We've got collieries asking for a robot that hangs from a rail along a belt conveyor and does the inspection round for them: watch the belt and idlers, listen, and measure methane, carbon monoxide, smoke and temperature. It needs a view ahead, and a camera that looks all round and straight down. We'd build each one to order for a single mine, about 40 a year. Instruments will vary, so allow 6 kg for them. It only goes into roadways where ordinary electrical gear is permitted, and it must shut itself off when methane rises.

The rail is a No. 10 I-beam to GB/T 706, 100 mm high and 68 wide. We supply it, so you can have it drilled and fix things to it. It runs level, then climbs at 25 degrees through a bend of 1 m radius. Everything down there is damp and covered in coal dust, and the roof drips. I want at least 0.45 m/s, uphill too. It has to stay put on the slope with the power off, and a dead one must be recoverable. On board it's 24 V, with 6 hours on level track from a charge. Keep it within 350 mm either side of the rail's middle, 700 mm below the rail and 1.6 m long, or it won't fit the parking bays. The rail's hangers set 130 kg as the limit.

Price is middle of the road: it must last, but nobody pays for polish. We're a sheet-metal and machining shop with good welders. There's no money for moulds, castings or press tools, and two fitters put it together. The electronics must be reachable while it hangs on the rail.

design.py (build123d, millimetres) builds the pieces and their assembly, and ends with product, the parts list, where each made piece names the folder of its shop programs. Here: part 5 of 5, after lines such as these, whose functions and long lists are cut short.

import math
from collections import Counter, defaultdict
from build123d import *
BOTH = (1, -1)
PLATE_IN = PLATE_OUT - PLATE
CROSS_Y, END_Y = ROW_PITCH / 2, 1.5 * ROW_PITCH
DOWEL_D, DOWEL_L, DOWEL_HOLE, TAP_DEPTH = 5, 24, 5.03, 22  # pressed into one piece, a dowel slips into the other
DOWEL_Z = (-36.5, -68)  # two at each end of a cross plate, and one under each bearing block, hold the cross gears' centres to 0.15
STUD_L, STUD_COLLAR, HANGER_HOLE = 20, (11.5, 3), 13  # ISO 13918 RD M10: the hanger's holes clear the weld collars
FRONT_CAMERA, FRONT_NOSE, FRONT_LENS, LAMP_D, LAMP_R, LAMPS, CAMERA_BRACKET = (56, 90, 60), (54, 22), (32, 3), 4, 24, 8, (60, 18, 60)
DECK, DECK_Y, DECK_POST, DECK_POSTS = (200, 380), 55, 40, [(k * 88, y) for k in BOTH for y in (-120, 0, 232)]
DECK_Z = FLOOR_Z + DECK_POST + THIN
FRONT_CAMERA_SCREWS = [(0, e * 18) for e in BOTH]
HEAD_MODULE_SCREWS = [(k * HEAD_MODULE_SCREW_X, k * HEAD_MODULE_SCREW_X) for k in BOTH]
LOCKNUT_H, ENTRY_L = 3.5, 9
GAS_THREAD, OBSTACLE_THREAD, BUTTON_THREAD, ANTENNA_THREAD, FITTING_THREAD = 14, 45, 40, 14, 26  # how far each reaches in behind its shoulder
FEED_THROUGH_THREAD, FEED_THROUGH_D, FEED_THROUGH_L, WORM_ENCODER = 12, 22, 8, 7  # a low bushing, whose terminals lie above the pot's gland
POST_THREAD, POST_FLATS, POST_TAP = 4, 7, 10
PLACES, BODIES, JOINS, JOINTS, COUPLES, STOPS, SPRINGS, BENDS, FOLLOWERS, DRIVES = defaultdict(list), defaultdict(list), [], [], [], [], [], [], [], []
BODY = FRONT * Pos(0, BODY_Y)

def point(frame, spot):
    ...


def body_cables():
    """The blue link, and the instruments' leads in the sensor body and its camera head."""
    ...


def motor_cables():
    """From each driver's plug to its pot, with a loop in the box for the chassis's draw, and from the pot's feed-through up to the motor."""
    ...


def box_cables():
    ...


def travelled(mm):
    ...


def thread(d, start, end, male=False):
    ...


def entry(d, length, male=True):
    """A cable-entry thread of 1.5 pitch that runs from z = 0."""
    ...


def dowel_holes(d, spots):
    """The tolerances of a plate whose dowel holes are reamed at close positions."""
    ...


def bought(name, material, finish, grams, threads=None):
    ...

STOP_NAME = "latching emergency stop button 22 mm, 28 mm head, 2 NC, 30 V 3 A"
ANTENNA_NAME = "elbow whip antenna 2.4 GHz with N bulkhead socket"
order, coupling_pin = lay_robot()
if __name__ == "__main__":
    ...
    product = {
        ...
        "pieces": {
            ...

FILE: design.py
            "Brake chopper": bought("shunt regulator, clamps at 30 V, 20 A, with thermal switch input and fault contact", "aluminium", "aluminium", 220),
            "Brake resistor": bought("aluminium-housed brake resistor 2 ohm, 300 W continuous on a plate, IP65, with 120 C thermal switch", "aluminium", "aluminium", 520),
            "Servo driver": bought("servo driver 24 V, 20 A, 40 A peak, CANopen, with enable input and separately fed brake output, looped through a socket", "aluminium", "black paint", 380),
            "Wireless bridge": bought("wireless bridge with serial port and two 12 V PoE ports, 2.4 GHz, 12 V 5 W", "aluminium", "aluminium", 240),
            "Smoke sensor": bought("smoke and dust sensor module 12 V 0.5 W, RS-485", "ABS", "white plastic", 50),
            "Sound module": bought("microphone and sounder module 12 V 2 W", "ABS", "black plastic", 60),
            "Front camera": bought("zoom block network camera with infrared lamp, 12 V 6 W", "aluminium", "dark grey paint", 380, [thread(4, (x, y, FRONT_CAMERA[2] / 2), (x, y, FRONT_CAMERA[2] / 2 - 8)) for x, y in FRONT_CAMERA_SCREWS]),
            "Camera module": bought("visible and thermal network camera module, 12 V 3 W", "aluminium", "black paint", 70, [thread(3, (x, y, 0), (x, y, -8)) for x, y in HEAD_MODULE_SCREWS]),
            "Window glass": bought("toughened sight glass 95 x 5", "glass", "clear", 88),
            "Visible window": bought("glass window 15.8 x 2", "glass", "clear", 1),
            "Thermal window": bought("germanium window 15.8 x 2", "glass", "dark grey plastic", 2),
            "Methane sensor": bought("methane sensor head M20, 12 V 0.5 W, RS-485", "stainless steel 304", "dark grey paint", 150, entry(20, -GAS_THREAD)),
            "Carbon monoxide sensor": bought("carbon monoxide sensor head M20, 12 V 0.5 W, RS-485", "stainless steel 304", "dark grey paint", 150, entry(20, -GAS_THREAD)),
            "Climate sensor": bought("temperature and humidity sensor head M20, 12 V 0.5 W, RS-485", "stainless steel 304", "dark grey paint", 150, entry(20, -GAS_THREAD)),
            "Obstacle sensor": bought("ultrasonic sensor M30, 3.5 m, 12 V 0.6 W", "brass", "dark grey steel", 120, entry(30, -OBSTACLE_THREAD)),
            "Tag reader": bought("RFID tag reader 12 V 1 W, RS-485", "brass", "brass", 45),
            "Stop button": bought(STOP_NAME, "PA6", "red plastic", 35, entry(22, -BUTTON_THREAD)),
            "Stop head": bought(STOP_NAME, "PA6", "red plastic", 6),
            "Antenna socket": bought(ANTENNA_NAME, "brass", "nickel", 40, entry(16, -ANTENNA_THREAD)),
            "Antenna": bought(ANTENNA_NAME, "TPE", "black plastic", 22),
            "Stopping plug": bought("stopping plug M20 x 1.5", "brass", "blackened steel", 70, entry(20, -FITTING_THREAD)),
            "Charging socket": bought("charging socket M20, 2 poles, 30 V 15 A, with cap", "brass", "blackened steel", 90, entry(20, -FITTING_THREAD)),
            "Main switch": bought("rotary main switch M20, 30 V 10 A", "brass", "blackened steel", 80, entry(20, -FITTING_THREAD)),
            "Release socket": bought("panel socket M20, 2 poles, 30 V 5 A, with cap", "brass", "nickel", 90, entry(20, -FITTING_THREAD)),
            "Relief vent": bought("membrane vent M20 x 1.5, IP66, bursts open at 0.02 MPa", "brass", "nickel", 45, entry(20, -FITTING_THREAD)),
            "Feed-through": bought("nine-core feed-through terminal M20 x 1.5, 60 V 40 A", "brass", "brass", 40, entry(20, -FEED_THROUGH_THREAD)),
            "Breather": bought("breather plug M12 x 1.5", "brass", "nickel", 14, entry(12, -6)),
            "Gland M12": bought("brass cable gland M12 x 1.5, IP68", "brass", "nickel", 16, entry(12, -ENTRY_L)),
            "Gland M16": bought("brass cable gland M16 x 1.5, IP68", "brass", "nickel", 30, entry(16, -ENTRY_L)),
            "Locknut M12": bought("locknut M12 x 1.5", "brass", "nickel", 2, entry(12, LOCKNUT_H, False)),
            "Locknut M16": bought("locknut M16 x 1.5", "brass", "nickel", 3, entry(16, LOCKNUT_H, False)),
            "Locknut M20": bought("locknut M20 x 1.5", "brass", "nickel", 5, entry(20, LOCKNUT_H, False)),
            "Locknut M22": bought("locknut M22 x 1.5", "brass", "nickel", 6, entry(22, LOCKNUT_H, False)),
            "Locknut M30": bought("locknut M30 x 1.5", "brass", "nickel", 12, entry(30, LOCKNUT_H, False)),
            "Lead grommet": bought("split rubber grommet 3.5 x 9", "rubber", "black rubber", 0.5),
            "Lead liner": bought("silicone tube 3.2 x 8.2, cut to length and slit", "silicone", "black rubber", 0.8),
            "Roof seal": bought("one-part polyurethane seam sealant, from the cartridge", "rubber PU", "black rubber", 8),
            "Lanyard eye": bought("crimp eye M4 for 2 mm wire rope", "stainless steel 304", "stainless steel", 2),
            "Bar bush": bought("wrapped plain bush 8 x 10 x 9.5", "phosphor bronze", "bronze", 2),
            "Tilt bush": bought("flanged plain bush 12 x 14 x 6, flange 20, plastic", "filled pa6 with solid lubricant", "dark grey plastic", 0.58),
            "Bearing 608 inner ring": {"bought": "BEARING 608"},
            "Bearing 608 outer ring": {"bought": "BEARING 608"},
            "Bearing 6002 inner ring": {"bought": "BEARING 6002"},
            "Bearing 6002 outer ring": {"bought": "BEARING 6002"},
            "Bearing 6004 inner ring": {"bought": "BEARING 6004"},
            "Bearing 6004 outer ring": {"bought": "BEARING 6004"},
            "Bearing 6805 inner ring": {"bought": "BEARING 6805"},
            "Bearing 6805 outer ring": {"bought": "BEARING 6805"},
            "Circlip 8": bought("shaft circlip DIN 471 8 x 0.8", "spring steel", "blackened steel", 0.2),
            "Circlip 15": bought("shaft circlip DIN 471 15 x 1", "spring steel", "blackened steel", 0.7),
            "Circlip 20": bought("shaft circlip DIN 471 20 x 1.2", "spring steel", "blackened steel", 1.3),
            "Circlip 25": bought("shaft circlip DIN 471 25 x 1.2", "spring steel", "blackened steel", 1.9),
            "Key 5x20": bought("parallel key DIN6885 A 5 x 5 x 20, steel C45", "steel C45", "steel", 4),
            "Key 6x14": bought("parallel key DIN6885 A 6 x 6 x 14, steel C45", "steel C45", "steel", 4),
            "Shoulder screw 10x30": bought("shoulder screw 10 x 30, M8, ISO 7379, 12.9", "steel", "steel", 33, [thread(8, (0, 0, 0), (0, 0, -13), True)]),
            "Shoulder screw 8x60": bought("shoulder screw 8 x 60, M6, ISO 7379, 12.9", "steel", "steel", 31, [thread(6, (0, 0, 0), (0, 0, -11), True)]),
            "Weld stud M10x20": bought("weld stud RD M10 x 20, ISO 13918, stainless", "stainless steel 304", "stainless steel", 13, [thread(10, (0, 0, STUD_COLLAR[1]), (0, 0, STUD_L), True)]),
            "Deck post": bought("hexagon standoff M4 x 40, female-female, 7 across flats, brass", "brass", "brass", 12.78, [thread(4, (0, 0, z), (0, 0, abs(z - POST_TAP))) for z in (0, DECK_POST)]),
            "O-ring": {"bought": "ORING 37x2"},
            "O-ring 22x2": {"bought": "ORING 22x2"},
            "Board post": {"bought": "STANDOFF M3x10"},
            "Clinch stud M4x10": {"bought": "STUD M4x10"},
            "Clinch stud M4x30": {"bought": "STUD M4x30", "finish": "#1c3c80 paint"},
            "Clinch stud M5x20": bought("self-clinching flush-head stud M5 x 20, hardened stainless, for stainless sheet to 92 HRB", "stainless steel 420", "stainless steel", 3, [thread(5, (0, 0, 2), (0, 0, 20), True)]),
            "Clinch nut M3": {"bought": "CLINCH M3"},
            "Clinch nut M4": {"bought": "CLINCH M4"},
            "Clinch nut M5": {"bought": "CLINCH M5"},
            "Dowel 5x40": {"bought": "ISO2338 5x40"},
            "Dowel 5x24": {"bought": "ISO2338 5x24"},
            "Dowel 5x16": {"bought": "ISO2338 5x16"},
            "Cap screw M3x30": {"bought": "ISO4762 M3x30", "finish": "stainless steel"},
            "Cap screw M4x6": {"bought": "ISO4762 M4x6", "finish": "blackened steel"},
            "Cap screw M4x10": {"bought": "ISO4762 M4x10", "finish": "stainless steel"},
            "Cap screw M4x20": {"bought": "ISO4762 M4x20", "finish": "stainless steel"},
            "Cap screw M4x25": {"bought": "ISO4762 M4x25", "finish": "stainless steel"},
            "Cap screw M4x40": {"bought": "ISO4762 M4x40", "finish": "stainless steel"},
            "Cap screw M5x16": {"bought": "ISO4762 M5x16", "finish": "stainless steel"},
            "Cap screw M5x20": {"bought": "ISO4762 M5x20", "finish": "stainless steel"},
            "Cap screw M6x16": {"bought": "ISO4762 M6x16", "finish": "blackened steel"},
            "Cap screw M6x30": {"bought": "ISO4762 M6x30", "finish": "blackened steel"},
            "Button screw M3x6": {"bought": "ISO7380 M3x6", "finish": "stainless steel"},
            "Button screw M3x8": {"bought": "ISO7380 M3x8", "finish": "stainless steel"},
            "Button screw M3x20": {"bought": "ISO7380 M3x20", "finish": "stainless steel"},
            "Button screw M4x8": {"bought": "ISO7380 M4x8", "finish": "stainless steel"},
            "Button screw M4x10": {"bought": "ISO7380 M4x10", "finish": "stainless steel"},
            "Button screw M5x8": {"bought": "ISO7380 M5x8", "finish": "stainless steel"},
            "Button screw M5x20": {"bought": "ISO7380 M5x20", "finish": "stainless steel"},
            "Countersunk screw M4x25": {"bought": "ISO10642 M4x25"},
            "Set screw M3x5": {"bought": "ISO4026 M3x5"},
            "Set screw M5x6": {"bought": "ISO4026 M5x6"},
            "Set screw M5x8": {"bought": "ISO4026 M5x8"},
            "Bolt M8x30": {"bought": "ISO4017 M8x30", "finish": "stainless steel"},
            "Bolt M10x35": {"bought": "ISO4017 M10x35", "finish": "stainless steel"},
            "Bolt M10x60": {"bought": "ISO4017 M10x60", "finish": "stainless steel"},
            "Nut M4": {"bought": "ISO10511 M4"},
            "Nut M5": {"bought": "ISO7040 M5"},
            "Nut M8": {"bought": "ISO4032 M8"},
            "Nut M10": {"bought": "ISO7040 M10"},
            "Nut M12": {"bought": "ISO7040 M12"},
            "Washer M8": {"bought": "ISO7089 M8"},
            "Washer M10": {"bought": "ISO7089 M10"},
            "Washer M12": {"bought": "ISO7089 M12"},
        },
        "bodies": dict(BODIES), "joins": JOINS, "joints": JOINTS, "couples": COUPLES, "stops": STOPS, "followers": FOLLOWERS, "springs": SPRINGS, "bends": BENDS,
        "loops": [coupling_pin], "drives": DRIVES, "order": order,
        "tools": [{"on": "Deck-1", "at": point(BODY, (0, 0, DECK_Z)), "payload_kg": 6}],
        "stands": False, "mounted": ["Rail-1"],
        "tolerances": {**{name: dowel_holes(DOWEL_D, [(e * CROSS_Y, z, 0) for e in BOTH for z in DOWEL_Z]) for name in ("Drive plate", "Side plate")},
                       "Cross plate": dowel_holes(DOWEL_HOLE, [(k * (PLATE_IN - DOWEL_D), z, 0) for k in BOTH for z in DOWEL_Z])},
        # 25.6 V drive rail: battery (100 A peak) - 60 A fuse - contactor - two servo drivers (20 A, 40 A peak), in red and black 10 mm2 wire.
        #   Each driver feeds its motor (20 A), its brake (24 V, 0.3 A) and its encoder (5 V) by one hybrid cable, plugged in at the driver and ending in the pot.
        #   The fuse bears both peaks together (80 A) for the second that a start takes. The charging socket goes to the battery's protection board.
        #   The power board charges the drivers through 10 ohm and a 0.5 A fuse of their own, and closes the contactor 0.7 s after their rail has risen.
        #   Downhill, what a full or cold battery refuses (205 W at 25 degrees and full speed) goes through the chopper, on the drivers' side of the contactor,
        #   into the brake resistor outside the box. It warms 30 K on a 200 m slope and settles near 110 C; at 120 C its switch drops both stop relays, through the chopper's fault contact.
        #   The battery reports charge and temperature on the drivers' CAN lead; at 30% the robot turns back.
        # Rescue: each brake's feed loops from its driver through a diode on the power board. 24 V from a hand-held, hold-to-run pack at the release socket reaches
        #   both brakes through a 1.5 A fuse and diodes of its own, past battery, switch and relays, and the dead robot is towed on a rope. The chopper still limits its speed.
        # 25.6 V control rail, 3.2 A at most: battery's auxiliary socket - 5 A fuse on the power board - main switch - instrument converter, and through both
        #   stop relays the head converter, the contactor's coil (0.12 A) and, with the CAN lead, the drivers' enable inputs and brake supplies (0.6 A).
        # The ten-core blue link carries both 12 V rails with a return each, CAN, both stop channels, the relays' monitor and the rear obstacle signal.
        # 12 V head rail, 3 A: pan and tilt motors (0.3 A, 1.3 A stalled, 2.6 A together) on the controller's two H-bridges; tilt through the slip ring.
        # 12 V instrument rail, 3 A, loaded with 1.8 A. Methane, carbon monoxide, climate, smoke, sound and tag reader: 12 V and RS-485, a lead each.
        #   Two obstacle sensors, one for each way of travel: 12 V and a switched input each. Tags on the rail mark its ends,
        #   and each chain's start, which a trolley enters at 0.1 m/s while its drive follows the other's at low torque.
        #   Nothing in the robot is explosion-protected: at 0.5% methane the controller opens the stop loop and switches the battery off, until it is woken by hand.
        #   Wireless bridge: 12 V and serial line; it feeds both cameras over Ethernet, the head's through the slip ring, and the antenna by coaxial lead.
        # 3.3 V rail, 0.1 A, made on the controller board for its processor, transceivers, the Hall encoders and the two index switches.
        #   At each start pan and tilt run to their index switches, and count from there. Both boards are varnished against damp and coal dust.
        # Stop: each of the button's two contacts feeds the coil of its own force-guided relay from the plus side, so that a cut or earthed core stops too.
        #   The relays' contacts lie in series: either cuts all four drives and closes the brakes, even if the motors, running downhill, keep the drive rail alive.
        #   The loop holds itself; after a stop only a reset command arms it again, and only if both channels and the monitor show that both relays dropped.
        # Each lead is drawn as one round cable from socket to socket, without its plugs and ties
        "cables": body_cables() + motor_cables() + box_cables(),
        "spec": {"grams": 147000, "volts": 24, "run_hours": 6},
        "show": [{"move": {**travelled(600), "pan": 80, "tilt": -75}, "seconds": 2}, {"move": {"pan": -50, "tilt": 20}, "seconds": 2.8},
                 {"move": {**travelled(0), "pan": 0, "tilt": 0}, "seconds": 1.7}],
    }
